**LED fluorescence illuminator for upright microscopes**

**Who and why**
- Teaching, clinical and small research labs own good upright microscopes but cannot view fluorescent stains. They want to add this without buying a new stand.
- The unit sits between stand and viewing head and lights the specimen through the objective.

**What it must do**
- Four positions: DAPI, FITC and TRITC filter sets, and a free path for ordinary viewing.
- Change position with one finger, under 5 N; it then stays put.
- The lamp colour always matches the filter set in use, wherever that set is fitted.
- Users swap filter sets with one hand key, unit in place. A set cannot go in backwards.
- Field and aperture irises close to a sixth of full opening or less, centre over 1 mm each way, move under 5 N and stay as set.
- Rim of the view at least 80 % as bright as the centre.
- Lit disc shifts by at most 5 % of its width between sets.
- Viewing path at least 20 mm clear.

**Must fit**
- Stand: socket for a 47 mm ring dovetail (44 mm neck, 5 mm deep); two M5 threads 64 mm apart, 189.5 mm behind the port axis.
- Head: 47 mm ring dovetail, 44 mm neck, up to 3 kg.
- Analyser slider, 28 x 4 mm.
- Standard filters: 25 mm round, 5 and 3.5 mm thick; dichroic 25.2 x 35.6 x 1.1 mm.
- Existing orange eye shield: hangs under the front on two 8 mm necks, 86 mm apart.
- Adapter: 12 V, 1.5 A, 5.5 x 2.1 mm plug.

**Limits**
- Adds at most 90 mm between stand and head.
- At most 400 mm long, and 190 mm wide with all controls out.
- At most 4 kg.
- Indoor bench, up to 35 °C. Silent and free of vibration; outside below 50 °C. Closed to dust and stray light.

**Business**
- 500 a year.
- Middle price: cost matters, but image quality comes first.

---

## What the brief fixes

The port axis, the two dovetails and the rear bolts fix the frame. Everything else must fit within 90 mm of height around a 20 mm light path. The loads are small: 30 N from the head and 5 N from a finger. Angles and clearances decide more than strength.

A dichroic that is off by 0.1° turns the beam by 0.2°. Over the field lens's focal length of 50 mm that is 0.17 mm, or 1.3 % of a 13 mm field iris. I allow each cube that 0.1°. Two cubes with opposite errors then differ by 2.7 %, and the rest of the 5 % is for the turret.

## Main choices

| Question | Option | Sized at the limits | Result |
|---|---|---|---|
| Changing filters | Straight slider | Four 30 mm cubes sweep 7 pitches = 210 mm | Over 190 mm wide |
| | Turret on an upright axis | 116 mm wheel in a 136 mm cover | Chosen |
| Light | One white LED | Almost nothing at 365 nm for DAPI | Fails one stain |
| | Three LEDs merged on one axis | 365, 470 and 540 nm, one lit at a time | Chosen |
| Matching the colour | Switches that read the station | Wrong as soon as two sets trade places | Loses |
| | A magnet in each cube | The code travels with the filters | Chosen |
| Turret bearing | Plain bush, 14 mm long | 0.02 mm play tilts it 0.08° | Uses up nearly a cube's whole allowance |
| | Two preloaded ball bearings | No play in the balls; 0.01 mm on the spindle | Chosen |
| Body | Milled from solid | 124 x 293 x 72 mm is 7.1 kg of bar, mostly chips | Loses |
| | Iron casting | Floor and side walls, about 270 cm³: 1.9 kg against 0.7 kg | Takes the unit past 4 kg |
| | Aluminium casting | Also carries the lamps' heat | Chosen |

## A straight light bench

The length limit allows a straight bench, with no folding mirror. The last LED plate sits 200 mm behind the port. Each LED has a collector. Two plates with edges at 415 and 505 nm merge the colours. The beam then passes an f 30 relay lens, the aperture iris, the field iris and an f 50 field lens. The relay lens spreads the light evenly over the field iris.

Lamp block, irises and lens holder each stand on two dowels on milled pads, so they line up without adjustment. Only the irises are centred by hand.

The lit LED takes up to 0.61 A from a 5 V rail, 3.05 W; with converter losses the unit draws 3.7 W, about 0.31 A at 12 V. The heat runs through the lamp block into the body. Sides and top offer about 0.056 m², so at 8 W/m²K the rise is 3.7 / (0.056 x 8) = 8 K. No fan is needed.

## Turret, click and cubes

The turret runs on two 688 bearings on a fixed steel spindle. The nut clamps a washer against a shoulder, so only the wave spring's 40 N reaches the balls.

A sprung lever presses a ball-bearing roller into one of four vees. The spring gives 1.4 N/mm x 3 mm = 4.2 N, which is 4.2 x 36/41 = 3.7 N at the roller. With flanks at 35°, the wheel starts to move at 3.7 x tan 35° x 48.4/58 = 2.2 N on its rim. The pivot lies 6.6 mm behind the roller, which makes it about 0.25 N more one way and less the other. A set screw behind the spring raises the force.

Each cube slides in on a dovetail that is 4 mm high on one side and 2.5 mm on the other. Reversed, it is 0.6 mm too wide for the low side, and the rails leave only 0.2 mm to shift. One turn of a cone-point screw frees a small gib and so the cube.

The door covers the cubes. Opened with the lamp on, it would let the user look into 365 nm light, which harms the eyes. A magnet in the door's rear wall therefore faces a Hall switch in the body, and the driver lights the LEDs only while that switch pulls its line low; a broken wire leaves them dark. With the door shut, the magnet gives about 14 mT at the switch, which needs 6 mT. With the door 5 mm open, 1.5 mT is left, and the switch lets go at 2 mT. This is to be tested.

The mirror's seat and the dovetail are cut in the same piece, the cube top. The base only presses the mirror home through foam, so the joint between the halves does not affect the angle.

## Irises that stay where they are put

Six steel leaves, 0.05 mm thick, swing between a base and a ring. A rod moves a link by 12 mm, and its pin turns the ring by 28°. The opening runs from 13 to 1.2 mm. With the iris centred fully to the right, the ring stops about 3° short and the opening at about 2.1 mm. Leaves that closed to only 1.6 mm would stop there at 2.4 mm, or 0.18 of full opening. A sprung nylon pin brakes the link: 4.2 N on two faces at a friction of 0.25 is about 2 N.

The base floats 1.2 mm each way between a spring and two screws, reached through the right wall. Left open, these 5 mm holes would let dust in to the irises, so a soft plug closes each one and is pulled out for centring. The field rod has the longer knob, so the two can be told apart by touch.

## Carrying the head

The head ring hangs from the top plate by four M3 screws. The plate holds 30 N: its 18 mm left strip alone would see 30 x 20 / (18 x 7² / 6) = 4 N/mm², against a yield of about 275. But the groove for the clamp key leaves only 1 mm of metal on its right side. A set screw in the ring therefore stands on the spindle, 28 mm ahead of the port axis. The body's walls begin 20 mm behind the axis, so the spindle takes about 30 x 20/48 = 12.5 N of a centred head, and more when someone leans on the eyepieces. The bearings carry none of it.

## Pieces and how they are made

| Pieces | Material | Process | What it asks of the shape |
|---|---|---|---|
| Body | Aluminium A356 | Sand cast, milled, painted | 4 mm floor, draft, 2 mm stock on seats |
| Top plate | 6061-T6 | Milled, painted | Round inside corners |
| Turret, lamp block, lens holder, iris brackets and bases | 6061-T6 | Milled, anodised | Pockets open to the cutter |
| Cube halves | 6063-T6 | Sawn from profile, milled, anodised | Sloping faces in the section |
| Head ring, lower dovetail, glass retainers | 6061-T6 | Turned, anodised | Round shapes, few milled cuts |
| Cover, door, rear cap, wheel, dust cap, wedge | ABS | Moulded | Even walls, draft, slides for side openings |
| Label holder; plugs and blank | Acrylic; TPE | Moulded | Simple tools |
| Spindle, studs; rods; gibs | 303 stainless; 11SMnPb30 steel; C360 brass | Turned | Short overhang |
| Detent lever, links, iris rings | C360 brass | Milled | Holes for pressed pins in lever and links |
| Analyser guide, link covers; leaves | 5052-H32; 301 spring steel | Laser cut, guide also bent | Room at bends |

At 500 a year, small moulds pay for the curved covers, while the precise parts stay on standard machines. Filters, lenses, LEDs, bearings, dowels, magnets, screws, switches, inlet and dimmer are bought.

## Building from the floor up

1. Press in the dowels; fit the lower dovetail, lamp block, bolt sleeves, door switch and driver board.
2. Fit the two finished irises, then the lens holder with its sensor board.
3. Fit the spindle, the turret with its cubes, and the detent.
4. Add front cover and rear cap, and plug in the wiring while the top is open.
5. Fit the top plate with head ring and analyser guide, set the support screw, then add rods, door and plugs.

## Check against the brief

| Target | Verdict |
|---|---|
| Four positions, three filter sets | Met: four vees, three cubes, one empty station |
| Wheel under 5 N, stays put | 2 to 2.4 N at the start, under 4 N as the roller lifts, before friction; to be tested |
| Colour follows the set | By magnets and three sensors, once the LED plugs are keyed; to be tested |
| Swap with one key; no reversed set | Met: one 2 mm hex key; reversed, 0.6 mm too wide with 0.2 mm to shift |
| Iris closes to a sixth | Met in mid-position: 1.2/13 = 0.09. Not shown when centred fully to the right: about 2.1 mm against 2.17 mm, before play in the leaf pins; work this out, and let the leaves shut further if it fails |
| Iris centring 1 mm | Met: 1.2 mm |
| Iris under 5 N, stays set | About 2 N; to be tested |
| Rim brightness 80 % | Not shown: 90 % is an estimate; to be ray traced and tested |
| Disc shift 5 % | Up to 2.7 % from the mirror allowance; the turret's share is still to be added, and the whole to be tested |
| 20 mm clear path | Met: 22.06 mm, at the mirror's foam frame |
| Stand, head, slider, filters, shield, adapter | Met: 47 mm dovetails; bolts 64 mm apart, 189.5 mm back; 29 mm guide and 4.2 mm slot; 25.1 mm and 25.5 x 35.9 mm glass seats; 8 mm necks 86 mm apart; 5.5 x 2.1 mm jack, 0.31 of 1.5 A; the clamp's hold on a 3 kg head is to be tested |
| 90 mm added height | Met: 79.5 mm |
| 400 mm long, 190 mm wide | Met: 338 mm; 169 mm with rods out |
| 4 kg | Estimated at 3.35 kg; to be weighed |
| Silent, no vibration | Met: no fan |
| Outside below 50 °C | About 43 °C in a 35 °C room; to be tested |
| Dust and stray light | Lapped covers, foam seal, blank and cap; 5.1 mm plugs fill the 5 mm holes in the right wall; dust missed, as the wheel's 80 mm slot stays open by up to 6 mm at both ends; a 56 mm slot would leave at most 0.8 mm round the wheel and is still to be drawn; stray light to be tested |
| 500 a year | About two a working day, which suits the processes; machining and assembly hours are still to be added up |
| Middle price | Not costed; parts and hours must be priced, and the buyer asked for a limit |

The trade-offs I accept:

- The mirror angle cannot be adjusted; it rests on the fixture that cuts the seat.
- The click is on the light side.
- Sideways centring also changes the iris opening a little.
- The wall between an LED well and its combiner slot is only 1 mm.

One more point stays open: the three LED plugs are alike, and a crossed pair would light the wrong colour. They must be keyed; until then assembly must check the colours.

design.py (build123d, millimetres) builds the pieces and their assembly, and ends with product, the parts list, where each made piece names the folder of its shop programs. Part 1 of 3:

FILE: design.py
"""LED epi-fluorescence illuminator. The viewing axis is z; the light runs from the rear (+y) to it."""
from math import asin, atan, cos, degrees, radians, sin, sqrt, tan

from build123d import *


# Body and top plate
HALF_W, BODY_Z, SEAM_Z, TOP_Z, REAR_Y = 50, 5, 77, 84, 219
AXIS_Z = 33.5  # height of the lamp axis
WALL_Y, FLOOR_Z, PAD_Z, TONGUE_Z = 20, 9, 10, 16.5  # inside of the casting
STOCK, SIDE_CUTTER = 2, 20  # machining stock, and the cutter that runs out in the side walls
SLAB_HALF, SLAB_Y, EAR_Y, EAR_Z, NOSE_Z = 51, -51, -11, 10.5, 11.1  # underside of the tongue
PADS = [(38, 54, 18), (131, 62, 100)]  # y, width and length of the seats for the optics
POST_Z, BAFFLE_Z, PORT_D = 17.5, 75.5, 30
PLATE_Y, PLATE_STEP_Y, PLATE_STEP_Z, PLATE_EDGE = -52.5, -30, 78.8, 2
PLUG_X, PLUG_D, PLUG_H, PLUG_RING = 32, 10, 3.7, -2.8  # with a grip ring
NOSE_SCREWS, PLATE_SCREWS, STAND_BOLTS = ([(s * PLUG_X, y) for y in ys for s in (-1, 1)] for ys in ([-39.5], [68, 202.5], [189.5]))
BOLT_PASS, SLEEVE, SLEEVE_SEAT, BOSS_Z = 9, (6, 8, 66), 8.1, 12  # the stand's M5 x 80 cap screws run in sleeves, with their heads just under the plugs
DOWEL, PLATE_DOWELS, PLATE_DOWEL_Z, FOOT_DOWEL_Z = (3, 8), [(42, 68), (-42, 206)], 72, 6
STUDS, STUD_SHOULDER = [(-43, -65.5), (43, -65.5)], 6
KEY_D, ROD_HOLE_D = 5, 7.3
KEY_PLUG = (7.4, 1.2, 4)  # head, its height and the shank of the soft plugs over the centring screws
ROD_BUSH, ROD_BUSH_X = (5.05, 7, 5), 44  # glued in line with its rod
COVER_SCREWS = [(-56.5, -1.5), (56.5, -1.5)]  # the right one is longer and stops the door short of the field knob

# Head port and lower ring dovetail
RING_D, RING_TOP, CLAMP_Z, GROOVE_D, CAP_D, CAP_TOP = 64, 84.5, 81, 6, 70, 90
DOVETAIL_D, NECK_D, DOVETAIL_H, DOVETAIL_BORE = 47, 44, 4.4, 26  # 47 mm ring dovetail of stand and head
FLANGE_D, FLANGE_Z, SOCKET_Z, RELIEF_D, RELIEF_X = 80, 74, 78.5, 48, 2.5
RING_SCREWS = [(x, y) for x in (-25, 25) for y in (-25, 25)]
DOVETAIL_SCREWS = [(18.5 * cos(radians(a)), 18.5 * sin(radians(a))) for a in (90, 210, 330)]
SHEET, GUIDE_HALF, GUIDE_Z, GUIDE_END, GUIDE_EAR, GUIDE_HOLE = 1, 14.5, 66, 48, (30, 29), 24  # for a 28 x 4 analyser slider
GUIDE_STOP, GUIDE_NOTCH, PLUNGER_AT, PLUNGER_Z = (-32, 12, 72), 10, (-28, 0), 71.5  # the slider clicks in against a tab: its x, half width and top
SUPPORT_AT = (0, -28)  # a set screw leads the head's weight into the spindle

# Front cover, door and rear cap
COVER_HALF, COVER_Y, BOW_R, CORNER_R = 68, -88.5, 230, 9
COVER_Z, SKIRT_Z, SKIRT_IN, ROOF_Z = 7.5, 11.3, 5, 78.7
COVER_END, BROW_END, BROW_Z, BROW_NOTCH = 29, 35, 60, 55.5
WALL, DRAFT, CEILING_Z, LIP_X, LIP_H = 2.5, 0.5, 76.3, (63.7, 65.6), 2.4
SLOT_HALF, SLOT_Z, FUNNEL_HALF, FUNNEL_Z, FUNNEL_DEPTH = 40, (53.7, 61.5), 44.5, (46.5, 70), 4
WINDOW_HALF, WINDOW_Z, WINDOW_R, WINDOW_DEPTH = 45, (19, 44.3), 4.5, 2
HOLDER_Z, LABEL_PITCH, LABEL, LABEL_Z, CARD, CARD_PLAY = 31.5, 18, (14.8, 10.3), 20.2, 0.5, 0.1
DOOR_Y, DOOR_Z, DOOR_X, PLAY, DOOR_TRAVEL = -61, (15.5, 75.5), 65.8, 0.2, 51
HOOK_Y, CATCH_Z, CATCH_L = -15, (35, 50), 3  # slid right back, the door's hooks leave the lips and it lifts off
RECESS_X, RECESS = 66.8, [(-35, 49.7), (21, 57.5), (21, 80), (-35, 80)]
WEDGE, WEDGE_T = [(-31, 50.5), (15, 57), (15, 65.4), (-31, 65.4)], 2
BLANK, BLANK_PORT, BLANK_PORT_Z, BLANK_WALL = (38, 9.5), (32, 4.2), 69.3, 2.6
RETURN_X, SEAL = 52.2, (3, 2.5, 53)  # soft open-cell foam: light seal and friction of the door
DOOR_SWITCH, DOOR_SWITCH_AT = (5, 14, 1.2), (25.5, 40)  # width, length and depth in the body's wall, where glue fills the hole flush; y and z
REAR_HALF, REAR_TOP, REAR_DEPTH = 51.3, 84.6, 25
REAR_WALL, SWITCH_CUT = 3, (19.8, 12.9)  # cut-out of a 21 x 15 rocker for a panel of 2 to 3 mm
REAR_SCREWS = [(x, z) for x in (-38, 38) for z in (18, 66)]
SWITCH_AT, JACK_AT = (16, 58), (16, 30)  # x and z on the rear face
DIMMER_AT, DIMMER_WALL, DIMMER_LUG = (8, 35), 2.35, -7.8  # y and z on the cover's left side

# Turret and thumbwheel
TURRET_Y, WHEEL_R, WHEEL_Z, WHEEL_TOP, SCALLOPS, TAG = -29, 58, 54.5, 60.8, 32, (7.5, 5.8)
RAIL_Z, DISC_Z, LEDGE_Z, WEB_Z, TURRET_TOP = 47, 54, 56.5, 58.8, 65
DISC_R, TRACK_R, HUB_R, RAIL_END, LIGHT_D, WHEEL_SCREW_R = 52, 45, 14, 42, 24, 49
MOUTH_Y, MOUTH_ANGLE, RAIL_PLAY, FLANK_PLAY = 36, 14, 0.2, 0.05  # the rails flare to lead a cube in
BEARING, BEARING_TOP, HUB_LIP_D, BEARING_LEAD = (8, 16, 5), 61, 14, 0.4  # 688 ball bearings
WAVE, WASHER = (8.2, 10.6, 1.5), (6.4, 12, 1.6)  # the nut clamps the washer on a shoulder; only the wave spring loads the balls
POST_D, FOOT_D, SPIGOT_D, SPIGOT_H, SPINDLE_TOP = 10.4, 18, 10, 5, 72.5
CLAMP_X, CLAMP_L, GIB_Y, GIB_Z = 25, 10, 27, 51  # a cone point screw faces the door and wedges a gib against the cube's flank
GIB_D, GIB_HEAD, GIB_PLAY, GIB_TRAVEL, CONE_TIP = 4, 5, 0.1, 0.5, 0.5
ROLLER, ROLLER_R, ROLLER_Z, NOTCH_ANGLE = (3, 10, 4), 48.4, 61.6, 35  # 623 ball bearing in a vee
PIVOT, LEVER_Z, LEVER_T, LEVER_SPRING_X, LEVER_BACK = (41, 26), 65.8, 4.9, 5, 25.5
LEVER_BOSS = 1.5 * ROLLER[0]  # radius round the roller's pressed pin
SPRING_D, WIRE, SPRING_L, SPRING_FREE, SPRING_SEAT = 3, 0.4, 10, 13, 3.2

# Filter cubes, measured from the middle of the mirror's face
CUBE_HALF, CUBE_BASE_HALF, CUBE_OUT, CUBE_JOINT, CUBE_TOP = 15, 14.7, 21.8, 13.8, DISC_Z - AXIS_Z
DOVE_ANGLE, FLANKS = 30, {1: 4, -1: 2.5}  # the dovetail is higher on the gib's side, so a cube goes in one way only
MAGNET, MAGNET_SEATS = (3, 1.5), [(-7, 17), (-12, 11), (-12, -12)]  # x and z on the outer face; the seat that holds a magnet picks the green, blue or UV LED
GLASS_D, EXCITER_T, EMITTER_T, MIRROR = 24.9, 5, 3.5, (25.2, 35.6, 1.1)  # standard 25 mm filter set
CELL_D, CELL_THREAD, GLASS_SEAT, CLEAR_D, RETAINER_T, RETAINER_SINK, RETAINER_SLOT = 26, 4.5, 25.1, 22.5, 2.7, 0.3, (1.5, 0.8)  # M26 x 1 cells
MIRROR_POCKET, MIRROR_RELIEF, GASKET_T, GASKET_SQUEEZE, GASKET_RIM, CUBE_SCREWS = 1.6, 2.2, 1, 0.3, 1.5, [(-11.7, 18), (11.7, 18)]
LENS_R, LENS_EDGE, LENS_SEAT = 25.8, 2, 5.4  # plano-convex, f = 50
RELAY_D, RELAY_CLEAR, RELAY_EDGE, RELAY_T = 16, 14.5, 1.8, 4  # plano-convex, f = 30: it spreads the collectors' light evenly over the field iris
HOLDER_Y, HOLDER_HALF, HOLDER_TOP = (30, 46), 26, 72.5  # field lens holder
HOLDER_FEET, HOLDER_DOWELS = [(-19, 38), (19, 38)], [(-11, 38), (11, 38)]

# Irises, drawn lying down: y is up and z points to the front
IRIS_Y, CENTRING_Y, ROD_Z, ROD_Y = (93.3, 127.7), 13.25, 8, (5, -5)
ROD_D, KNOB_D, KNOBS, RIB_PITCH, ROD_TRAVEL = 5, 7.5, ((60, 72), (61, 67.5)), 1, 12
OPEN_R, SHUT_R, LEAVES, LEAF_T, LEAF_R, LEAF_SPAN, LEAF_LAND = 6.5, 0.6, 6, 0.05, 12.4, 115, 1.4
LEAF_TILT = (-1.2, 3, 0)  # the leaves are shingled all round: each lies on the one before, and the last is tucked under the first
PIN_R, PIN_D, PIN_HOLE, PIN_ANGLE, PIN_TRACK, TRACK_Z, PIVOT_TOP = 13.5, 1.5, 1.6, 15, 2, 1.9, 4.6
BASE_AF, FLOAT, CHAMBER_D, IRIS_BORE, SPRING_SCREW = 42.4, 1.2, 40.4, 13.4, 5
OVERRUN, LEAF_OVERRUN, SLOT_OVERRUN = 3.5, 6, 0.8  # centring turns the ring and the leaves this far past their ends
BASE_Z, LEAF_Z, GATE_Z, IRIS_RING_Z, IRIS_RING_T, BASE_TOP = -3, 2.4, 3.6, 3.8, 1.5, 5.3
FORK_Y, FORK_PIN, ARM_W, ARM_R, ARM_PLAY = 24, (2.5, 6), 6, 27.5, 2
BRAKE, BRAKE_X, BRAKE_DEPTH = (3, 6), 15, SPRING_L + 5.9  # a sprung nylon pin holds the rod's setting
STOP_PIN, STOP_AT, STOP_SLOT = (3, 10), (-19, 21.5), 3.4  # a dowel in the bracket ends the rod's travel
LINK_X, LINK_Y, LINK_T, LINK_WINDOW, ROD_THREAD = (-36, 28), (-12, 28), 5, 17, 7
BRACKET_HALF, BRACKET_TOP, BRACKET_Z = 30, 35, (-9.4, 10.6)
BRACKET_FEET, BRACKET_DOWELS = ([(s * x, -5.5) for s in (-1, 1)] for x in (25, 18.5))
LINK_SCREWS = [(x, y) for x in (-25, 25) for y in (-18, 31.5)]

# Lamp block and boards
BLOCK_X, BLOCK_Y, BLOCK_TOP, COMBINER_Y, LAMP_REACH = 19, 138, 52, (153, 176), 24
BEAM_D, COLLECTOR_D, LAMP_WELL, COMBINER = 14, 16, (21, 9.5), (24, 20, 1.1)
COLLECTOR_SEATS = (13, 12, 12)  # UV, blue, green: each collector images its LED on the aperture iris, and the UV path is the shortest
LED_PLATE, LED_PLATE_SCREW, WIRE_HOLE, PCB = (22, 36, 4), 14, 2.7, 1.6
STAR_R, STAR_PAD_R, STAR_RELIEF, SCREW_NOTCHES, WIRE_NOTCHES = 9.5, 6.5, (5.5, 4.5), (60, 240), (120, 300)  # 20 mm star boards
BLOCK_FEET, BLOCK_DOWELS, BOARD_SCREWS = [(0, 146), (0, 174)], [(12, 144), (-12, 174)], [(x, y) for x in (-20, 15) for y in (142.5, 195.5)]
BOARD, BOARD_Y, SPACER_H = (52, 62), 169, 5
PLUGS = {"J1": (5, 196, 2), "J2": (5, 142, 3), "J3": (-21.5, 153, 2), "J4": (-21.5, 167, 2), "J5": (-21.5, 181, 2), "J6": (-8, 142, 5), "J7": (20, 150, 4)}  # x, y, ways; the door switch uses three of its four, so no other plug fits there
SENSOR_BOARD = [(-37, 17.5), (-8, 17.5), (-8, 24), (-12, 28), (-12, 39), (-3, 48), (-3, 53.5), (-37, 53.5)]  # x and z, beside the beam
SENSOR_SCREWS, SENSOR_PLUG, SENSOR_SPACER = [(-22, 22.5), (-22, 48.5)], (-32, 35.5), 2
PLUG_PITCH, SUPPLY_PITCH = 2, 2.5  # JST PH; the 12 V lead has the larger JST XH, which goes into no LED header

PRESS, SLIP, BEARING_FIT = 0.02, 0.02, 0.01  # interference and play of dowel holes; bearings are tight in the turret and free on the spindle
PITCH = {2: 0.4, 2.5: 0.45, 3: 0.5, 4: 0.7, 5: 0.8, 6: 1, CELL_D: 1}
CLEARANCE = {2: 2.4, 2.5: 2.9, 3: 3.4, 4: 4.5, 5: 5.5}
UP, DOWN = (Align.CENTER, Align.CENTER, Align.MIN), (Align.CENTER, Align.CENTER, Align.MAX)
BOW_Y, CUBE_R = COVER_Y + BOW_R, -TURRET_Y
RING_SWING = 2 * degrees(atan(ROD_TRAVEL / 2 / FORK_Y))
LEAF_SWING = 2 * degrees(asin((OPEN_R - SHUT_R) / 2 / PIN_R))
LENS_T = LENS_EDGE + LENS_R - sqrt(LENS_R**2 - GLASS_D**2 / 4)
LENS_RIM = LENS_T - LENS_R + sqrt(LENS_R**2 - CLEAR_D**2 / 4)
OPTICS_FEET = HOLDER_FEET + [(x, y - z) for y in IRIS_Y for x, z in BRACKET_FEET] + BLOCK_FEET
OPTICS_DOWELS = HOLDER_DOWELS + [(x, y - z) for y in IRIS_Y for x, z in BRACKET_DOWELS] + BLOCK_DOWELS
FOOT_DOWEL_H, PLATE_DOWEL_H = FOOT_DOWEL_Z + DOWEL[1] - PAD_Z, PLATE_DOWEL_Z + DOWEL[1] - SEAM_Z


def polar(r, angle):
    return Vector(r * cos(radians(angle)), r * sin(radians(angle)))


def facing(at, way):
    return Plane(at, z_dir=way).location


def under(points, z):
    return [Pos(x, y, z) * Rot(180, 0, 0) for x, y in points]


def over(points, z):
    return [Pos(x, y, z) for x, y in points]


def span(x0, x1, y0, y1):
    return [(x0, y0), (x1, y0), (x1, y1), (x0, y1)]


def outline(points, radius=0):
    """Adds a polygon with round corners to the open sketch."""
    with BuildLine() as line:
        FilletPolyline(*points, radius=radius, close=True) if radius else Polyline(*points, close=True)
    face = Face(line.wire())
    add(face if face.normal_at().Z > 0 else -face)


def block(x0, x1, y0, y1, z0, z1, mode=Mode.ADD):
    with Locations((x0, y0, z0)):
        Box(x1 - x0, y1 - y0, z1 - z0, align=Align.MIN, mode=mode)


def tapered(sketch, amount, angle):
    """Extrudes a sketch with draft: it narrows as it goes, if the angle is positive."""
    for face in sketch.sketch.faces():
        way = face.normal_at() * amount
        prism = Solid.extrude(face, way)
        sides = prism.faces().filter_by(lambda f: abs(f.normal_at().dot(face.normal_at())) < 0.5)
        add(prism.draft(sides, Plane(face.center(), z_dir=way), angle))


def holes(places, d, depth):
    with Locations(*places):
        Cylinder(d / 2, depth, align=DOWN, mode=Mode.SUBTRACT)


def tapped(places, d, depth):
    """Threads, with the tap drill three pitches deeper."""
    holes(places, d, depth)
    holes(places, d - PITCH[d], depth + 3 * PITCH[d])


def reamed(places, d, depth):
    """Holes for pins that go in so deep: the reamer and the drill each go further."""
    holes(places, d, depth + 1)
    holes(places, round(d - 0.2, 1), depth + 2)


def sunk(places, d, depth):
    """Clearance holes with the countersink of ISO 10642."""
    holes(places, CLEARANCE[d], depth)
    with Locations(*places):
        Cone(0, 1.12 * d, 1.12 * d, align=DOWN, mode=Mode.SUBTRACT)


def cell(place, seat, depth):
    """A seat for a 25 mm glass, with its thread and the clear bore below."""
    holes([place], CELL_D, CELL_THREAD)
    holes([place], GLASS_SEAT, seat)
    holes([place], CLEAR_D, depth)


def turned(profile):
    """Revolves a profile of radii and heights about z."""
    with BuildSketch(Plane.XZ) as section:
        outline(profile)
    revolve(section.sketch, Axis.Z)


def bowed(profile):
    """Sweeps a profile of depths behind the front face and heights along the bow."""
    with BuildSketch(Plane((0, BOW_Y, 0), x_dir=polar(1, 70), z_dir=polar(1, -20))) as section:
        outline([(depth - BOW_R, z) for depth, z in profile])
    revolve(section.sketch, Axis((0, BOW_Y, 0), (0, 0, 1)), 40)


def bowed_plan(corners, front, radius, bow=BOW_R):
    """Adds a plan with a bowed front and round front corners to the open sketch."""
    with BuildSketch(mode=Mode.PRIVATE) as plan:
        outline(corners)
        with Locations(Pos(0, front + bow) * Rot(0, 0, 90)):
            Circle(bow, mode=Mode.INTERSECT)
        fillet(plan.vertices().sort_by(Axis.Y)[:2], radius)
    add(plan.sketch)


# ---------------------------------------------------------------- body

def body_casting():
    side, rear, top = HALF_W + STOCK + 1, REAR_Y + STOCK + 1, SEAM_Z + STOCK
    with BuildPart() as room:
        with BuildSketch(Plane.XY.offset(FLOOR_Z), mode=Mode.PRIVATE) as plan:
            half = [(43, 61), (25, 61), (25, 75), (43, 75), (43, 195), (26, 195), (26, rear + 9)]  # pilasters for the plate screws
            outline([(35, 10), (35, 33), (43, 33), *half, *[(-x, y) for x, y in reversed(half)], (-43, 10)], 3.5)
        tapered(plan, top + 1 - FLOOR_Z, -1.5)
        fillet(room.faces().sort_by(Axis.Z)[0].edges(), 3)
    with BuildPart() as part:
        with BuildSketch(Plane.XY.offset(FLOOR_Z), mode=Mode.PRIVATE) as walls:
            outline([(-64, WALL_Y), (side, WALL_Y), (side, rear), (-side, rear), (-side, 28), (-64, 28)], 3)  # the wing closes the cover's left side
        tapered(walls, top - FLOOR_Z, 1)
        add(room.part, mode=Mode.SUBTRACT)
        with BuildSketch(Plane.XY.offset(FLOOR_Z), mode=Mode.PRIVATE) as tongue:
            half = [(49, -74), (60, -61), (60, 8), (side, 8), (side, WALL_Y + 3.5)]
            outline([*half, *[(-x, y) for x, y in reversed(half)]], 3)
        tapered(tongue, TONGUE_Z - FLOOR_Z, 2)
        with BuildSketch(Plane.XY.offset(FLOOR_Z), mode=Mode.PRIVATE) as slab:
            outline(span(-side, side, SLAB_Y - 2, rear), 3)
        tapered(slab, BODY_Z - STOCK - FLOOR_Z, 2)
        with BuildSketch(Plane.XY.offset(FLOOR_Z), mode=Mode.PRIVATE) as pads:
            for y, width, length in PADS:
                with Locations((0, y)):
                    RectangleRounded(width, length, 5)
        tapered(pads, PAD_Z + STOCK - FLOOR_Z, 45)
        with Locations((0, TURRET_Y, TONGUE_Z)):
            Cone(11, 10.8, POST_Z + STOCK - TONGUE_Z, align=UP)
        with Locations(*over(STAND_BOLTS, FLOOR_Z)):
            Cone(6.8, 6.5, BOSS_Z - FLOOR_Z, align=UP)
    return part.part


BODY_KEYS = [(y, AXIS_Z + s * CENTRING_Y) for y in IRIS_Y for s in (1, -1)]
BODY_RODS = [(y - ROD_Z, AXIS_Z + dz) for y, dz in zip(IRIS_Y, ROD_Y)]
RUN_OUT = (38.5, WALL_Y)  # where the milled left and right sides end
LEVER_ROOM = span(28, 47.5, 10, 38)

def make_body():
    with BuildPart() as part:
        add(body_casting())
        block(-70, 70, -80, REAR_Y, BODY_Z, SEAM_Z, Mode.INTERSECT)
        with BuildSketch():
            for s, y in zip((-1, 1), RUN_OUT):
                with Locations((s * (HALF_W + SIDE_CUTTER / 2), y + 100)):
                    SlotCenterToCenter(200, SIDE_CUTTER, rotation=90)
        extrude(amount=SEAM_Z, mode=Mode.SUBTRACT)
        for z, y in ((EAR_Z, 50), (NOSE_Z, EAR_Y)):  # seats on the cover's drafted floor
            with BuildSketch():
                outline(span(-70, 70, -80, SLAB_Y))
                with Locations((0, y - 50)), GridLocations(2 * SLAB_HALF + SIDE_CUTTER, 0, 2, 1):
                    SlotCenterToCenter(100, SIDE_CUTTER, rotation=90)
            extrude(amount=z, mode=Mode.SUBTRACT)
        for y, width, length in PADS:
            block(-width / 2, width / 2, y - length / 2, y + length / 2, PAD_Z, PAD_Z + 3, Mode.SUBTRACT)
        block(-70, -HALF_W, 0, 60, BAFFLE_Z, SEAM_Z, Mode.SUBTRACT)
        with BuildSketch(Plane.XY.offset(LEVER_Z)):
            outline(LEVER_ROOM, 4.5)
        extrude(amount=20, mode=Mode.SUBTRACT)
        holes([Pos(0, TURRET_Y, POST_Z + 3)], 24, 3)
        holes([Pos(0, TURRET_Y, POST_Z)], SPIGOT_D, SPIGOT_H + 0.5)
        holes([Pos(0, 0, POST_Z)], PORT_D, POST_Z)
        sunk(under([(0, TURRET_Y)], BODY_Z), 5, 10)
        sunk(under(OPTICS_FEET, BODY_Z), 3, 6)
        holes(under(STAND_BOLTS, BODY_Z), CLEARANCE[5], 6)
        holes(over(STAND_BOLTS, BOSS_Z), SLEEVE_SEAT, BOSS_Z - FLOOR_Z)
        holes(under(OPTICS_DOWELS, BODY_Z), DOWEL[0] - PRESS, PAD_Z - BODY_Z)
        reamed(over(PLATE_DOWELS, SEAM_Z), DOWEL[0] - PRESS, SEAM_Z - PLATE_DOWEL_Z)
        holes(under(DOVETAIL_SCREWS + COVER_SCREWS + STUDS, 0), 3, POST_Z)
        tapped(over(PLATE_SCREWS, SEAM_Z), 4, 10)
        tapped([Pos(*PIVOT, LEVER_Z)], 3, 7)
        tapped([facing((x, REAR_Y, z), (0, 1, 0)) for x, z in REAR_SCREWS], 3, 7)
        holes([facing((HALF_W, y, z), (1, 0, 0)) for y, z in BODY_KEYS], KEY_D, 11)
        holes([facing((HALF_W, y, z), (1, 0, 0)) for y, z in BODY_RODS], ROD_HOLE_D, 11)
        holes([facing((HALF_W, *DOOR_SWITCH_AT), (1, 0, 0))], DOOR_SWITCH[0] + 0.1, 17)
    return part.part

def make_top_plate():
    with BuildPart() as part:
        with BuildSketch(Plane.XY.offset(SEAM_Z)):
            bowed_plan(span(-HALF_W, HALF_W, -70, REAR_Y), PLATE_Y, 8)
        extrude(amount=TOP_Z - SEAM_Z)
        rim = part.faces().sort_by(Axis.Z)[-1].edges()
        fillet(rim.sort_by(Axis.Y)[:-1], PLATE_EDGE)
        block(-60, 60, -70, PLATE_STEP_Y, SEAM_Z, PLATE_STEP_Z, Mode.SUBTRACT)
        holes([Pos(0, 0, TOP_Z)], RING_D, 10)
        holes(over(NOSE_SCREWS + PLATE_SCREWS + STAND_BOLTS, TOP_Z), PLUG_D, PLUG_H)
        holes(over(NOSE_SCREWS, TOP_Z), CLEARANCE[3], 10)
        holes(over(PLATE_SCREWS, TOP_Z), CLEARANCE[4], 10)
        holes(over(STAND_BOLTS, TOP_Z), BOLT_PASS, 10)
        holes(under(RING_SCREWS, SEAM_Z), 3, 5)
        holes(under(RING_SCREWS, SEAM_Z), 2.5, 6)
        reamed(under(PLATE_DOWELS, SEAM_Z), DOWEL[0] + SLIP, PLATE_DOWEL_H)
        with BuildSketch(Plane.YZ):
            with Locations((0, CLAMP_Z + 5)):
                SlotCenterToCenter(10, GROOVE_D, rotation=90)
        extrude(amount=HALF_W, mode=Mode.SUBTRACT)
    return part.part


def make_bolt_sleeve():
    return tube(*SLEEVE)


def make_key_plug():
    (head, height, shank), r = KEY_PLUG, KEY_D / 2 + 0.05
    with BuildPart() as part:
        turned([(0, height), (head / 2 - 0.5, height), (head / 2, height - 0.5), (head / 2, 0), (r, 0), (r, 0.4 - shank), (r - 0.4, -shank), (0, -shank)])
    return part.part


def make_plug():
    r = PLUG_D / 2 + 0.05
    with BuildPart() as part:
        turned([(0, 0), (r, 0), (r, PLUG_RING + 0.8), (r + 0.15, PLUG_RING + 0.5), (r + 0.15, PLUG_RING), (r - 0.15, -PLUG_H), (4, -PLUG_H), (4, -1.2), (0, -1.2)])
    return part.part


HEAD_RING_OUTSIDE = [(RING_D / 2 - 0.53, RING_TOP), (RING_D / 2 - 0.03, RING_TOP - 0.5), (RING_D / 2 - 0.03, SEAM_Z), (FLANGE_D / 2, SEAM_Z), (FLANGE_D / 2, FLANGE_Z)]
SOCKET_R = NECK_D / 2 + (DOVETAIL_D - NECK_D) / 2 * (RING_TOP - SOCKET_Z - 1) / DOVETAIL_H  # the socket has the dovetail's flank, and runs on past its rim
HEAD_RING_INSIDE = [(NECK_D / 2, RING_TOP), (SOCKET_R, SOCKET_Z + 1), (SOCKET_R, SOCKET_Z), (PORT_D / 2, SOCKET_Z), (PORT_D / 2, FLANGE_Z)]


def make_head_ring():
    with BuildPart() as part:
        turned(HEAD_RING_OUTSIDE + HEAD_RING_INSIDE[::-1])
        holes([Pos(RELIEF_X, 0, RING_TOP)], RELIEF_D, RING_TOP - SOCKET_Z)  # lets the head's dovetail in
        holes(over(RING_SCREWS, SEAM_Z), CLEARANCE[3], 5)
        holes([facing((RING_D / 2, 0, CLAMP_Z), (1, 0, 0))], 4, 8)
        holes(over([SUPPORT_AT, PLUNGER_AT], RING_TOP), 4, RING_TOP - FLANGE_Z)
    return part.part


def make_dust_cap():
    r, spigot = CAP_D / 2, NECK_D / 2 - 0.2
    with BuildPart() as part:
        turned([(0, CAP_TOP - 0.6), (r - 2.2, CAP_TOP - 0.6), (r - 1.8, CAP_TOP), (r - 0.1, CAP_TOP), (r, CAP_TOP - 3.3), (31, CAP_TOP - 3.3),
                (30.9, RING_TOP), (29.5, RING_TOP), (29.4, CAP_TOP - 2.8), (spigot + 0.1, CAP_TOP - 2.8), (spigot - 0.1, SOCKET_Z + 0.5),
                (spigot - 1.4, SOCKET_Z + 0.5), (spigot - 1.6, CAP_TOP - 2.8), (0, CAP_TOP - 2.8)])
        fillet(part.edges().group_by(Axis.Z)[-1].sort_by(SortBy.LENGTH)[-1], 0.8)
    return part.part


DOVETAIL_OUTSIDE = [(PORT_D / 2 - 0.4, BODY_Z + 3), (PORT_D / 2 - 0.02, BODY_Z + 2.6), (PORT_D / 2 - 0.02, BODY_Z), (NECK_D / 2, BODY_Z), (DOVETAIL_D / 2, BODY_Z - DOVETAIL_H), (DOVETAIL_D / 2, 0)]


def make_dovetail():
    with BuildPart() as part:
        turned(DOVETAIL_OUTSIDE + [(DOVETAIL_BORE / 2, 0), (DOVETAIL_BORE / 2, BODY_Z + 3)])
        sunk(under(DOVETAIL_SCREWS, 0), 3, BODY_Z)
    return part.part


def make_analyser_guide():
    low, high, web = GUIDE_Z + SHEET / 2, FLANGE_Z - SHEET / 2, GUIDE_HALF + SHEET / 2
    (ear, edge), (stop, half, top) = GUIDE_EAR, GUIDE_STOP
    with BuildPart() as part:
        with BuildSketch(Plane.YZ.offset(-ear)):
            with BuildLine():
                FilletPolyline((-edge, high), (-web, high), (-web, low), (web, low), (web, high), (edge, high), radius=1.5 * SHEET)
            trace(line_width=SHEET)
        extrude(amount=GUIDE_END + ear, dir=(1, 0, 0))
        with BuildSketch(Plane.XZ):
            with BuildLine():
                FilletPolyline((-ear, low), (stop - SHEET / 2, low), (stop - SHEET / 2, top), radius=1.5 * SHEET)
            trace(line_width=SHEET)
        extrude(amount=half, both=True)
        block(ear, 60, -edge, edge, GUIDE_Z + 5, FLANGE_Z, Mode.SUBTRACT)
        block(-LEVER_BOSS, LEVER_BOSS, GUIDE_HALF - SHEET, edge, GUIDE_Z, FLANGE_Z, Mode.SUBTRACT)  # a notch clears the detent lever's boss
        holes([Pos(0, 0, GUIDE_Z + SHEET)], GUIDE_HOLE, SHEET)
        holes([Pos(0, TURRET_Y, FLANGE_Z)], GUIDE_NOTCH, SHEET)
        holes(over(RING_SCREWS, FLANGE_Z), CLEARANCE[3], SHEET)
    return part.part


STUD_SEAT, STUD_TIP = NOSE_Z - COVER_Z, TONGUE_Z - COVER_Z  # the shoulder seats on the body, so the cover is not crushed
STUD = [(0, STUD_TIP), (1.1, STUD_TIP), (1.5, STUD_TIP - 0.4), (1.5, STUD_SEAT + 1.4), (1.15, STUD_SEAT + 1), (1.15, STUD_SEAT), (STUD_SHOULDER / 2, STUD_SEAT), (STUD_SHOULDER / 2, 0),
        (4, 0), (4, -3.7), (5.5, -3.7), (5.5, -5.5), (5, -6), (0, -6)]
STUD_SLOT = (1, 1)  # width and depth of the driver slot


def make_shield_stud():
    with BuildPart() as part:
        turned(STUD)
        with Locations((0, 0, STUD[-1][1])):
            Box(STUD_SLOT[0], 12, STUD_SLOT[1], align=UP, mode=Mode.SUBTRACT)
    return part.part


# ---------------------------------------------------------------- covers

def cover_room():
    """The inside of the front cover, drafted toward its open rear."""
    slope, left = tan(radians(DRAFT)), COVER_HALF - 3
    with BuildPart() as hollow:
        with BuildSketch(Plane.XY.offset(EAR_Z + 2), mode=Mode.PRIVATE) as plan:
            bowed_plan([(-left + 25 * slope, -100), (LIP_X[0] - 25 * slope, -100), (LIP_X[0] + 135 * slope, 60), (-left - 135 * slope, 60)], COVER_Y + WALL, 6, BOW_R - WALL)
        extrude(plan.sketch, amount=70)
        tapered(plan, -2, 56)
    with BuildPart() as room:
        add(hollow.part.rotate(Axis((0, COVER_SCREWS[0][1], EAR_Z), (1, 0, 0)), -DRAFT))
        split(bisect_by=Plane((0, BROW_END, CEILING_Z), z_dir=(0, -slope, 1)), keep=Keep.BOTTOM)
        with BuildPart(mode=Mode.SUBTRACT):  # the wall follows the window and the funnel inward
            bowed([(1, WINDOW_Z[0] - 3), (4, WINDOW_Z[0] - 1.5), (4, 49.5), (6.1, SLOT_Z[0] - 0.7), (6.1, SLOT_Z[1] + 0.7), (1, FUNNEL_Z[1] + 3)])
            block(-WINDOW_HALF - WALL, WINDOW_HALF + WALL, -100, 0, 0, 90, Mode.INTERSECT)
    return room.part


def window(gap, depth0, depth1):
    """The label window's outline, less a gap, between two depths behind the bowed front."""
    with BuildPart() as part:
        bowed(span(depth0, depth1, 0, 50))
        with BuildSketch(Plane.XZ):
            outline(span(gap - WINDOW_HALF, WINDOW_HALF - gap, WINDOW_Z[0] + gap, WINDOW_Z[1] - gap), WINDOW_R - gap)
        extrude(amount=100, both=True, mode=Mode.INTERSECT)
    return part.part


def funnel():
    """The thumb recess round the wheel slot."""
    low, high, side = SLOT_Z[0] - 0.3, SLOT_Z[1] + 0.3, SLOT_HALF + 0.3
    outer, inner = (BOW_Y - sqrt((BOW_R - depth)**2 - x**2) for depth, x in ((0, FUNNEL_HALF), (FUNNEL_DEPTH, side)))
    with BuildPart() as part:
        bowed([(-FUNNEL_DEPTH, 2 * FUNNEL_Z[0] - low), (FUNNEL_DEPTH, low), (FUNNEL_DEPTH, high), (-FUNNEL_DEPTH, 2 * FUNNEL_Z[1] - high)])
        with BuildSketch():
            half = [(4 * FUNNEL_HALF - 3 * side, 4 * outer - 3 * inner), (2 * side - FUNNEL_HALF, 2 * inner - outer)]
            outline([*half, *[(-x, y) for x, y in reversed(half)]])
        extrude(amount=90, mode=Mode.INTERSECT)
        fillet(part.edges().filter_by(lambda e: abs(e.center().X) > side + 1 and 5 < e.bounding_box().size.Y and e.bounding_box().size.Z > 5), 1.8)
    return part.part


def side_recess():
    """The sunk field of the right side, with a ramp at its front."""
    with BuildPart() as part:
        with BuildSketch(Plane.YZ.offset(RECESS_X), mode=Mode.PRIVATE) as field:
            outline(RECESS, 1.5)
        tapered(field, 3, -15)
        split(bisect_by=Plane((COVER_HALF, RECESS[0][0], 0), z_dir=(3.5, 1.2, 0)))
    return part.part


dimmer_at = Plane((-COVER_HALF, *DIMMER_AT), x_dir=(0, -1, 0), z_dir=(-1, 0, 0)).location


def make_front_cover():
    with BuildPart() as part:
        with BuildSketch(Plane.XY.offset(SKIRT_Z), mode=Mode.PRIVATE) as plan:
            bowed_plan(span(-COVER_HALF, COVER_HALF, -100, COVER_END), COVER_Y, CORNER_R)
        extrude(plan.sketch, amount=ROOF_Z - SKIRT_Z)
        tapered(plan, COVER_Z - SKIRT_Z, degrees(atan(SKIRT_IN / (SKIRT_Z - COVER_Z))))
        block(-COVER_HALF, COVER_HALF, COVER_END, BROW_END, BROW_Z, ROOF_Z)
        fillet(part.faces().sort_by(Axis.Z)[-1].edges().sort_by(Axis.Y)[:-1], 1)
        for cut in (cover_room(), window(0, -1, WINDOW_DEPTH), funnel(), side_recess()):
            add(cut, mode=Mode.SUBTRACT)
        with BuildSketch(Plane.XZ.offset(70)):
            outline(span(-SLOT_HALF, SLOT_HALF, *SLOT_Z), 1.5)
        extrude(amount=30, dir=(0, -1, 0), mode=Mode.SUBTRACT)
        with BuildSketch(Plane.YZ):  # index tick under the wheel
            outline([(COVER_Y - 1, FUNNEL_Z[0] - 0.8), (COVER_Y + 0.1, FUNNEL_Z[0] - 0.8), (COVER_Y + FUNNEL_DEPTH + 0.8, SLOT_Z[0] + 0.2), (COVER_Y - 1, SLOT_Z[0] + 0.2)])
        extrude(amount=0.75, both=True, mode=Mode.SUBTRACT)
        block(LIP_X[1], 70, DOOR_Y, 40, DOOR_Z[0] - PLAY, DOOR_Z[1] + PLAY, Mode.SUBTRACT)
        block(60, 70, DOOR_Y, 40, DOOR_Z[0] - PLAY + LIP_H, DOOR_Z[1] + PLAY - LIP_H, Mode.SUBTRACT)
        block(-HALF_W - 0.3, HALF_W + 0.3, PLATE_STEP_Y - 0.3, 40, 74, 80, Mode.SUBTRACT)
        block(-BROW_NOTCH, BROW_NOTCH, COVER_END + 0.5, 40, 74, 80, Mode.SUBTRACT)
        holes([Pos(0, 0, 80)], FLANGE_D + 2, 6)
        holes(over(NOSE_SCREWS, ROOF_Z), 4, 4)
        holes([facing((70, 0, CLAMP_Z - 0.3), (1, 0, 0))], GROOVE_D, 25)
        block(-SLAB_HALF - 1, SLAB_HALF + 1, SLAB_Y - 1, 40, 0, 12, Mode.SUBTRACT)
        holes(under(STUDS, COVER_Z), STUD_SHOULDER + 0.4, 5)
        sunk(under(COVER_SCREWS, COVER_Z), 3, 5)
        holes([dimmer_at], 7.2, 3)
        with Locations(dimmer_at * Pos(DIMMER_LUG, 0)):
            Box(1.6, 2.8, 3, align=DOWN, mode=Mode.SUBTRACT)
    return part.part


def make_label_holder():
    with BuildPart() as part:
        add(window(0.15, 0.1, WINDOW_DEPTH))
        block(-50, 50, -100, 0, HOLDER_Z, 50, Mode.SUBTRACT)
        with BuildSketch(Plane.XZ):
            with Locations((0, HOLDER_Z)), GridLocations(LABEL_PITCH, 0, 5, 1):
                SlotOverall(8.5, 1.4, rotation=90)
        extrude(amount=100, mode=Mode.SUBTRACT)
        with BuildSketch(*[place * Pos(0, LABEL[1] / 2, CARD + CARD_PLAY) for place in label_places]):  # the cards drop into pockets in the back
            RectangleRounded(LABEL[0] + 4 * CARD_PLAY, 2 * LABEL[1], 2)
        extrude(amount=-2, mode=Mode.SUBTRACT)
    return part.part


label_places = [Pos(0, BOW_Y) * Rot(0, 0, degrees(asin((k - 1.5) * LABEL_PITCH / BOW_R))) * Pos(0, WINDOW_DEPTH - CARD_PLAY - BOW_R, LABEL_Z + LABEL[1] / 2) * Rot(90, 0, 0) for k in range(4)]


def card(width, height, radius, thickness=CARD):
    with BuildPart() as part:
        with BuildSketch():
            RectangleRounded(width, height, radius)
        extrude(amount=thickness)
    return part.part


def make_label():
    return card(*LABEL, 2)


def make_tag():
    return card(*TAG, 1.2)


def make_door_seal():
    return card(SEAL[1], SEAL[2], 0.5, SEAL[0])


HOOK_Z, HOOK_X, CATCH_X = (DOOR_Z[0] + LIP_H, DOOR_Z[1] - LIP_H), LIP_X[0] + 0.4, LIP_X[0] - 0.1
door_magnet = facing((RETURN_X, *DOOR_SWITCH_AT), (-1, 0, 0))


def make_door():
    front, slope = DOOR_Y, tan(radians(DRAFT))
    with BuildPart() as part:
        with BuildSketch(Plane.YZ.offset(DOOR_X)):
            outline([(front, DOOR_Z[0]), (COVER_END, DOOR_Z[0]), (COVER_END, BROW_Z - 1), (BROW_END, BROW_Z), (BROW_END, DOOR_Z[1]), (front, DOOR_Z[1])], 0.8)
        extrude(amount=COVER_HALF - DOOR_X, dir=(1, 0, 0))
        chamfer(part.faces().sort_by(Axis.X)[-1].edges(), 0.4)
        add(side_recess(), mode=Mode.SUBTRACT)
        with BuildSketch(Plane.YZ.offset(COVER_HALF)):  # grip: three bars and an arrowhead
            with Locations((10, 39.5)), GridLocations(3.2, 0, 3, 1):
                Rectangle(1.5, 11.5)
            Polygon((15.7, 33.8), (21, 39.5), (15.7, 45.2), align=None)
        extrude(amount=-0.6, mode=Mode.SUBTRACT)
        for z, s in zip(HOOK_Z, (1, -1)):  # hooks behind the cover's lips
            with BuildSketch(Plane.XZ.offset(-HOOK_Y)):
                outline([(DOOR_X + 0.2, z), (HOOK_X, z), (HOOK_X, z - 1.8 * s), (HOOK_X - 1.3, z - 1.8 * s), (HOOK_X - 1.3, z + 1.3 * s), (DOOR_X + 0.2, z + 1.5 * s)])
            extrude(amount=COVER_END - 1 - HOOK_Y, dir=(slope, 1, 0))
        with BuildSketch(Plane.XY.offset(CATCH_Z[0])):  # a catch goes behind the cover's wall as the door shuts
            outline([(DOOR_X, front), (CATCH_X, front), (CATCH_X, front - 1.5), (CATCH_X - 0.6, front - CATCH_L), (CATCH_X - 1.6, front - CATCH_L), (CATCH_X - 1.6, front + 1.6), (DOOR_X, front + 1.8)])
        extrude(amount=CATCH_Z[1] - CATCH_Z[0], dir=(0, 0, 1))
        with BuildSketch(Plane.YZ.offset(DOOR_X), mode=Mode.PRIVATE) as walls:  # rear wall and stop lug
            outline(span(COVER_END - WALL - 0.5, COVER_END - 0.5, *HOOK_Z))
            outline(span(front + 0.5, COVER_SCREWS[1][1] - 1.5 - DOOR_TRAVEL, HOOK_Z[0], HOOK_Z[0] + 2.8))
        tapered(walls, RETURN_X - DOOR_X, 1)
        with Locations(door_magnet):  # cored boss for the magnet that works the door switch
            Cone(3, 2.7, DOOR_X - RETURN_X, align=DOWN)
        holes([door_magnet], MAGNET[0] + 0.1, MAGNET[1])
        holes([door_magnet], 2, 12)
        block(50, 55, front, 0, 0, 40, Mode.SUBTRACT)
        block(DOOR_X - BLANK_WALL, DOOR_X, -BLANK[0] / 2 - 1.5, BLANK[0] / 2 + 1.5, DOOR_Z[1] - BLANK[1] - 1, HOOK_Z[1])
        block(DOOR_X, 70, -BLANK[0] / 2, BLANK[0] / 2, DOOR_Z[1] - BLANK[1], 80, Mode.SUBTRACT)
        with Locations((DOOR_X, 0, BLANK_PORT_Z)):
            Box(10, *BLANK_PORT, mode=Mode.SUBTRACT)
    return part.part


def make_wedge():
    with BuildPart() as part:
        with BuildSketch():
            outline(WEDGE, 1.3)
        extrude(amount=WEDGE_T)
        fillet(part.faces().sort_by(Axis.Z)[-1].edges(), 0.7)
    return part.part

def make_blank():
    width, height = BLANK[0] - 2 * PLAY, BLANK[1] - PLAY
    with BuildPart() as part:
        with BuildSketch():
            with Locations((0, DOOR_Z[1] - height / 2 - BLANK_PORT_Z)):
                RectangleRounded(width, height, 1.2)
                with GridLocations(width + 1, 0, 2, 1):
                    Circle(1.8, mode=Mode.SUBTRACT)
        extrude(amount=RECESS_X - DOOR_X)
        Box(*BLANK_PORT, BLANK_WALL, align=DOWN)  # hollow spigot with a bead behind the door's wall
        with BuildSketch(Plane.XY.offset(-BLANK_WALL), mode=Mode.PRIVATE) as bead:
            Rectangle(BLANK_PORT[0] + 0.7, BLANK_PORT[1] + 0.7)
        tapered(bead, -1.2, 25)
        Box(BLANK_PORT[0] - 2.4, BLANK_PORT[1] - 2.4, 5, align=DOWN, mode=Mode.SUBTRACT)
    return part.part


def rear_room():
    """The inside of the rear cap, less its screw bosses."""
    with BuildPart() as room:
        with BuildSketch():
            outline(span(REAR_WALL - REAR_HALF, REAR_HALF - REAR_WALL, REAR_WALL, REAR_TOP - REAR_WALL), 1.5)
        extrude(amount=REAR_DEPTH - REAR_WALL, taper=1)
        fillet(room.faces().sort_by(Axis.Z)[-1].edges(), 0.8)
        with Locations(*REAR_SCREWS):
            Cone(5, 5.4, REAR_DEPTH, align=UP, mode=Mode.SUBTRACT)
    return room.part


def make_rear_cap():
    """Drawn with its open side down: x runs to the left and y up."""
    with BuildPart() as part:
        with BuildSketch():
            outline(span(-REAR_HALF, REAR_HALF, 0, REAR_TOP), 2)
        extrude(amount=REAR_DEPTH, taper=0.6)
        fillet(part.faces().sort_by(Axis.Z)[-1].edges(), 1.2)
        add(rear_room(), mode=Mode.SUBTRACT)
        with Locations(*over(REAR_SCREWS, WALL)):
            Cone(3.2, 3.6, REAR_DEPTH - WALL, align=UP, mode=Mode.SUBTRACT)
        holes(over(REAR_SCREWS, WALL), CLEARANCE[3], WALL)
        holes([Pos(-JACK_AT[0], JACK_AT[1], REAR_DEPTH)], 8.2, REAR_WALL)
        with Locations((-SWITCH_AT[0], SWITCH_AT[1], REAR_DEPTH)):
            Box(*SWITCH_CUT, REAR_WALL, align=DOWN, mode=Mode.SUBTRACT)
    return part.part


# ---------------------------------------------------------------- turret

stations = [Rot(0, 0, 90 * k) for k in range(4)]
WHEEL_SCREWS = [tuple(polar(WHEEL_SCREW_R, 45 + 90 * k))[:2] for k in range(4)]
DOVE_SLOPE, RAIL_X, TAG_R = tan(radians(DOVE_ANGLE)), CUBE_HALF + RAIL_PLAY, WHEEL_R - 0.7
DOVE_HALF = {side: CUBE_HALF + height * DOVE_SLOPE - 0.2 for side, height in FLANKS.items()}
GIB_NOSE, GIB_END = CUBE_HALF + (GIB_Z - DISC_Z + FLANKS[1]) * DOVE_SLOPE, CLAMP_X - 2 * CONE_TIP
GIB_SHOULDER = GIB_END - 3
GIB = [(0, GIB_NOSE + CONE_TIP * DOVE_SLOPE), (CONE_TIP, GIB_NOSE + CONE_TIP * DOVE_SLOPE), (GIB_D / 2, GIB_NOSE + GIB_D / 2 * DOVE_SLOPE), (GIB_D / 2, GIB_SHOULDER),
       (GIB_HEAD / 2, GIB_SHOULDER), (GIB_HEAD / 2, GIB_END + CONE_TIP - GIB_HEAD / 2), (CONE_TIP, GIB_END), (0, GIB_END)]
gib_mouths = [s * facing((RAIL_END, GIB_Y, GIB_Z), (1, 0, 0)) for s in stations]

clamp_mouths = [s * facing((CLAMP_X, RAIL_END, GIB_Z), (0, 1, 0)) for s in stations]
GIB_BORES = [(GIB_HEAD + GIB_PLAY, RAIL_END - GIB_SHOULDER + GIB_TRAVEL), (GIB_D + GIB_PLAY, RAIL_END - CUBE_HALF)]
CLAMP_ENTRY, CLAMP_DEPTH = RAIL_END - GIB_Y - CLAMP_L, RAIL_END - GIB_Y + 3


def make_turret():
    apex = ROLLER_R - ROLLER[1] / 2 / cos(radians(NOTCH_ANGLE))
    with BuildPart() as part:
        with BuildSketch(Plane.XY.offset(RAIL_Z)):
            with Locations(*[s * Pos(RAIL_X, RAIL_X) for s in stations]):
                Rectangle(RAIL_END - RAIL_X, RAIL_END - RAIL_X, align=Align.MIN)
            Circle(DISC_R, mode=Mode.INTERSECT)
            Circle(HUB_R)
        extrude(amount=DISC_Z - RAIL_Z)
        for side, height in FLANKS.items():
            flare = height * DOVE_SLOPE + FLANK_PLAY - RAIL_PLAY
            for angle, reach in ((0, MOUTH_Y - CUBE_HALF), (MOUTH_ANGLE, 8)):
                with BuildSketch(*[s * Pos(side * RAIL_X, MOUTH_Y, DISC_Z) * Rot(0, 0, -side * angle) * Rot(90, 0, 0) for s in stations]):
                    outline([(side * x, z) for x, z in ((-3, -8), (0, -8), (0, -flare / DOVE_SLOPE), (flare, 0), (-3, 0))])
                extrude(amount=reach, both=True, mode=Mode.SUBTRACT)
        with Locations((0, 0, DISC_Z)):
            Cylinder(DISC_R, LEDGE_Z - DISC_Z, align=UP)
        with BuildSketch(Plane.XY.offset(LEDGE_Z)) as track:
            Circle(TRACK_R)
            with PolarLocations(apex, 4):
                Polygon((0, 0), polar(9, NOTCH_ANGLE - 90), polar(9, 90 - NOTCH_ANGLE), align=None, mode=Mode.SUBTRACT)
            fillet(track.vertices().sort_by_distance((0, 0, 0))[4:], 1.5)
            fillet(track.vertices().sort_by_distance((0, 0, 0))[:4], 2.7)
        extrude(amount=TURRET_TOP - LEDGE_Z)
        holes([s * Pos(0, CUBE_R, TURRET_TOP) for s in stations], LIGHT_D, TURRET_TOP - DISC_Z)
        holes([Pos(0, 0, BEARING_TOP)], BEARING[1] - BEARING_FIT, 20)
        with Locations((0, 0, RAIL_Z)):
            Cone(BEARING[1] / 2 + BEARING_LEAD, BEARING[1] / 2 - BEARING_LEAD, 2 * BEARING_LEAD, align=UP, mode=Mode.SUBTRACT)
        holes([Pos(0, 0, TURRET_TOP)], HUB_LIP_D, 5)
        tapped(over(WHEEL_SCREWS, LEDGE_Z), 2.5, 6.5)
        for bore in GIB_BORES:
            holes(gib_mouths, *bore)
        holes(clamp_mouths, CLEARANCE[4], CLAMP_ENTRY)
        tapped(clamp_mouths, 4, CLAMP_DEPTH)
    return part.part


def make_gib():
    """The nose lies along the cube's flank, and the screw's point along the tail."""
    return solid_of(GIB)


def make_thumbwheel():
    with BuildPart() as part:
        with BuildSketch(Plane.XY.offset(WHEEL_Z)):
            Circle(WHEEL_R)
            with Locations(*[polar(WHEEL_R + 1.3, 360 * k / SCALLOPS) for k in range(SCALLOPS) if k % (SCALLOPS // 4)]):
                Circle(2.6, mode=Mode.SUBTRACT)
            with PolarLocations(TAG_R, 4):
                Rectangle(3, TAG[0] + 0.6, align=(Align.MIN, Align.CENTER), mode=Mode.SUBTRACT)
        extrude(amount=WHEEL_TOP - WHEEL_Z, taper=1)
        with BuildSketch(Plane.XZ):
            outline([(0, WHEEL_Z), (WHEEL_R - 3.2, WHEEL_Z), (WHEEL_R - 3.3, LEDGE_Z), (TRACK_R + 0.2, LEDGE_Z), (TRACK_R + 0.2, WEB_Z), (WHEEL_R - 3.8, WEB_Z), (WHEEL_R - 3.7, WHEEL_TOP), (0, WHEEL_TOP)])
            outline([(WHEEL_R - 0.7, WHEEL_TOP), (WHEEL_R + 0.3, WHEEL_TOP - 1), (WHEEL_R + 0.3, WHEEL_TOP)])
        revolve(axis=Axis.Z, mode=Mode.SUBTRACT)
        holes(over(WHEEL_SCREWS, WEB_Z), CLEARANCE[2.5], 3)
        with Locations(Rot(0, 0, -7) * Pos(0, -WHEEL_R - 0.2, WHEEL_TOP - 2.6)):  # notch that marks station 4 to the touch
            Cone(0, 2.6, 2.6, align=UP, mode=Mode.SUBTRACT)
    return part.part


JOURNAL_R, SHOULDER_Z = (BEARING[0] - BEARING_FIT) / 2, BEARING_TOP + WAVE[2]
SPINDLE = [(0, SPINDLE_TOP), (2.4, SPINDLE_TOP), (3, SPINDLE_TOP - 0.6), (3, SHOULDER_Z + 1.7), (2.3, SHOULDER_Z + 1), (2.3, SHOULDER_Z), (JOURNAL_R - 0.2, SHOULDER_Z),
           (JOURNAL_R, SHOULDER_Z - BEARING_LEAD), (JOURNAL_R, RAIL_Z), (POST_D / 2, RAIL_Z), (POST_D / 2, POST_Z + 3), (FOOT_D / 2, POST_Z + 3), (FOOT_D / 2, POST_Z),
           (SPIGOT_D / 2 - 0.01, POST_Z), (SPIGOT_D / 2 - 0.01, POST_Z - SPIGOT_H + 0.4), (SPIGOT_D / 2 - 0.41, POST_Z - SPIGOT_H), (0, POST_Z - SPIGOT_H)]
SPACER = (HUB_LIP_D, BEARING[1] - 0.1, BEARING_TOP - RAIL_Z - 2 * BEARING[2])


def make_spindle():
    with BuildPart() as part:
        turned(SPINDLE)
        tapped(under([(0, 0)], POST_Z - SPIGOT_H), 5, 10)
    return part.part


def tube(bore, d, length):
    with BuildPart() as part:
        Cylinder(d / 2, length, align=UP)
        holes([Pos(0, 0, length)], bore, length)
    return part.part


def make_bearing_spacer():
    return tube(*SPACER)


ROLLER_Y = TURRET_Y + ROLLER_R
LEVER_SPRING = (LEVER_SPRING_X, LEVER_BACK - 3, LEVER_Z + LEVER_T / 2)


def make_detent_lever():
    x, y = PIVOT
    with BuildPart() as part:
        with BuildSketch(Plane.XY.offset(LEVER_Z)) as plan:
            outline([(-LEVER_BOSS, ROLLER_Y), (0, ROLLER_Y - 3), (x + 4.5, y - 4.5), (x + 4.5, y + 4.5), (x - 5, y + 4.5), (10, LEVER_BACK), (-LEVER_BOSS, LEVER_BACK)])
            with Locations((0, ROLLER_Y)):
                Circle(LEVER_BOSS)
            fillet(plan.vertices().sort_by_distance((-LEVER_BOSS, ROLLER_Y, 0))[1:], 3)
        extrude(amount=LEVER_T)
        holes([Pos(x, y, LEVER_Z + LEVER_T)], 4, LEVER_T)
        holes([Pos(0, ROLLER_Y, LEVER_Z + LEVER_T)], ROLLER[0] - PRESS, LEVER_T)
        holes([facing((LEVER_SPRING_X, LEVER_BACK, LEVER_SPRING[2]), (0, 1, 0))], SPRING_SEAT, 3)
    return part.part


def make_spring():
    return tube(SPRING_D - 2 * WIRE, SPRING_D, SPRING_L)


# ---------------------------------------------------------------- filter cubes and lens cells

# The mirror's seat and the dovetail are cut in the one piece, the top. The base only presses the mirror into that seat through foam.
TOP_FACE, BASE_FACE = MIRROR[2] - MIRROR_POCKET, GASKET_SQUEEZE - GASKET_T  # the two slopes, from the mirror's face
MIRROR_SEAT, mirror_seat = (MIRROR[0] + 0.3, MIRROR[1] + 0.3), Rot(45, 0, 0)
MIRROR_CORNERS = [(a * (MIRROR[0] - 1) / 2, b * (MIRROR[1] - 1) / 2) for a in (1, -1) for b in (1, -1)]
TOP_TOE, BASE_TOE = -14, -13
EXCITER_SEAT, EMITTER_SEAT, CUBE_COUNTERBORE = EXCITER_T + RETAINER_T, EMITTER_T + RETAINER_T + RETAINER_SINK, (4.2, 2.3)
exciter_port, emitter_port = facing((0, CUBE_OUT, 0), (0, 1, 0)), Pos(0, 0, CUBE_TOP)
magnet_seats = [facing((x, CUBE_OUT, z), (0, 1, 0)) for x, z in MAGNET_SEATS]


def cube_base_section(stock=0):
    slope, joint = (BASE_FACE + stock) * sqrt(2), CUBE_JOINT + stock
    return [(BASE_TOE, -CUBE_HALF), (CUBE_OUT, -CUBE_HALF), (CUBE_OUT, joint), (joint - slope, joint), (BASE_TOE, BASE_TOE + slope)]


def cube_top_section(stock=0, top=CUBE_TOP):
    slope, joint = TOP_FACE * sqrt(2), CUBE_JOINT - stock
    return [(-CUBE_HALF, TOP_TOE), (TOP_TOE - slope, TOP_TOE), (joint - slope, joint), (CUBE_OUT, joint), (CUBE_OUT, top), (-CUBE_HALF, top)]
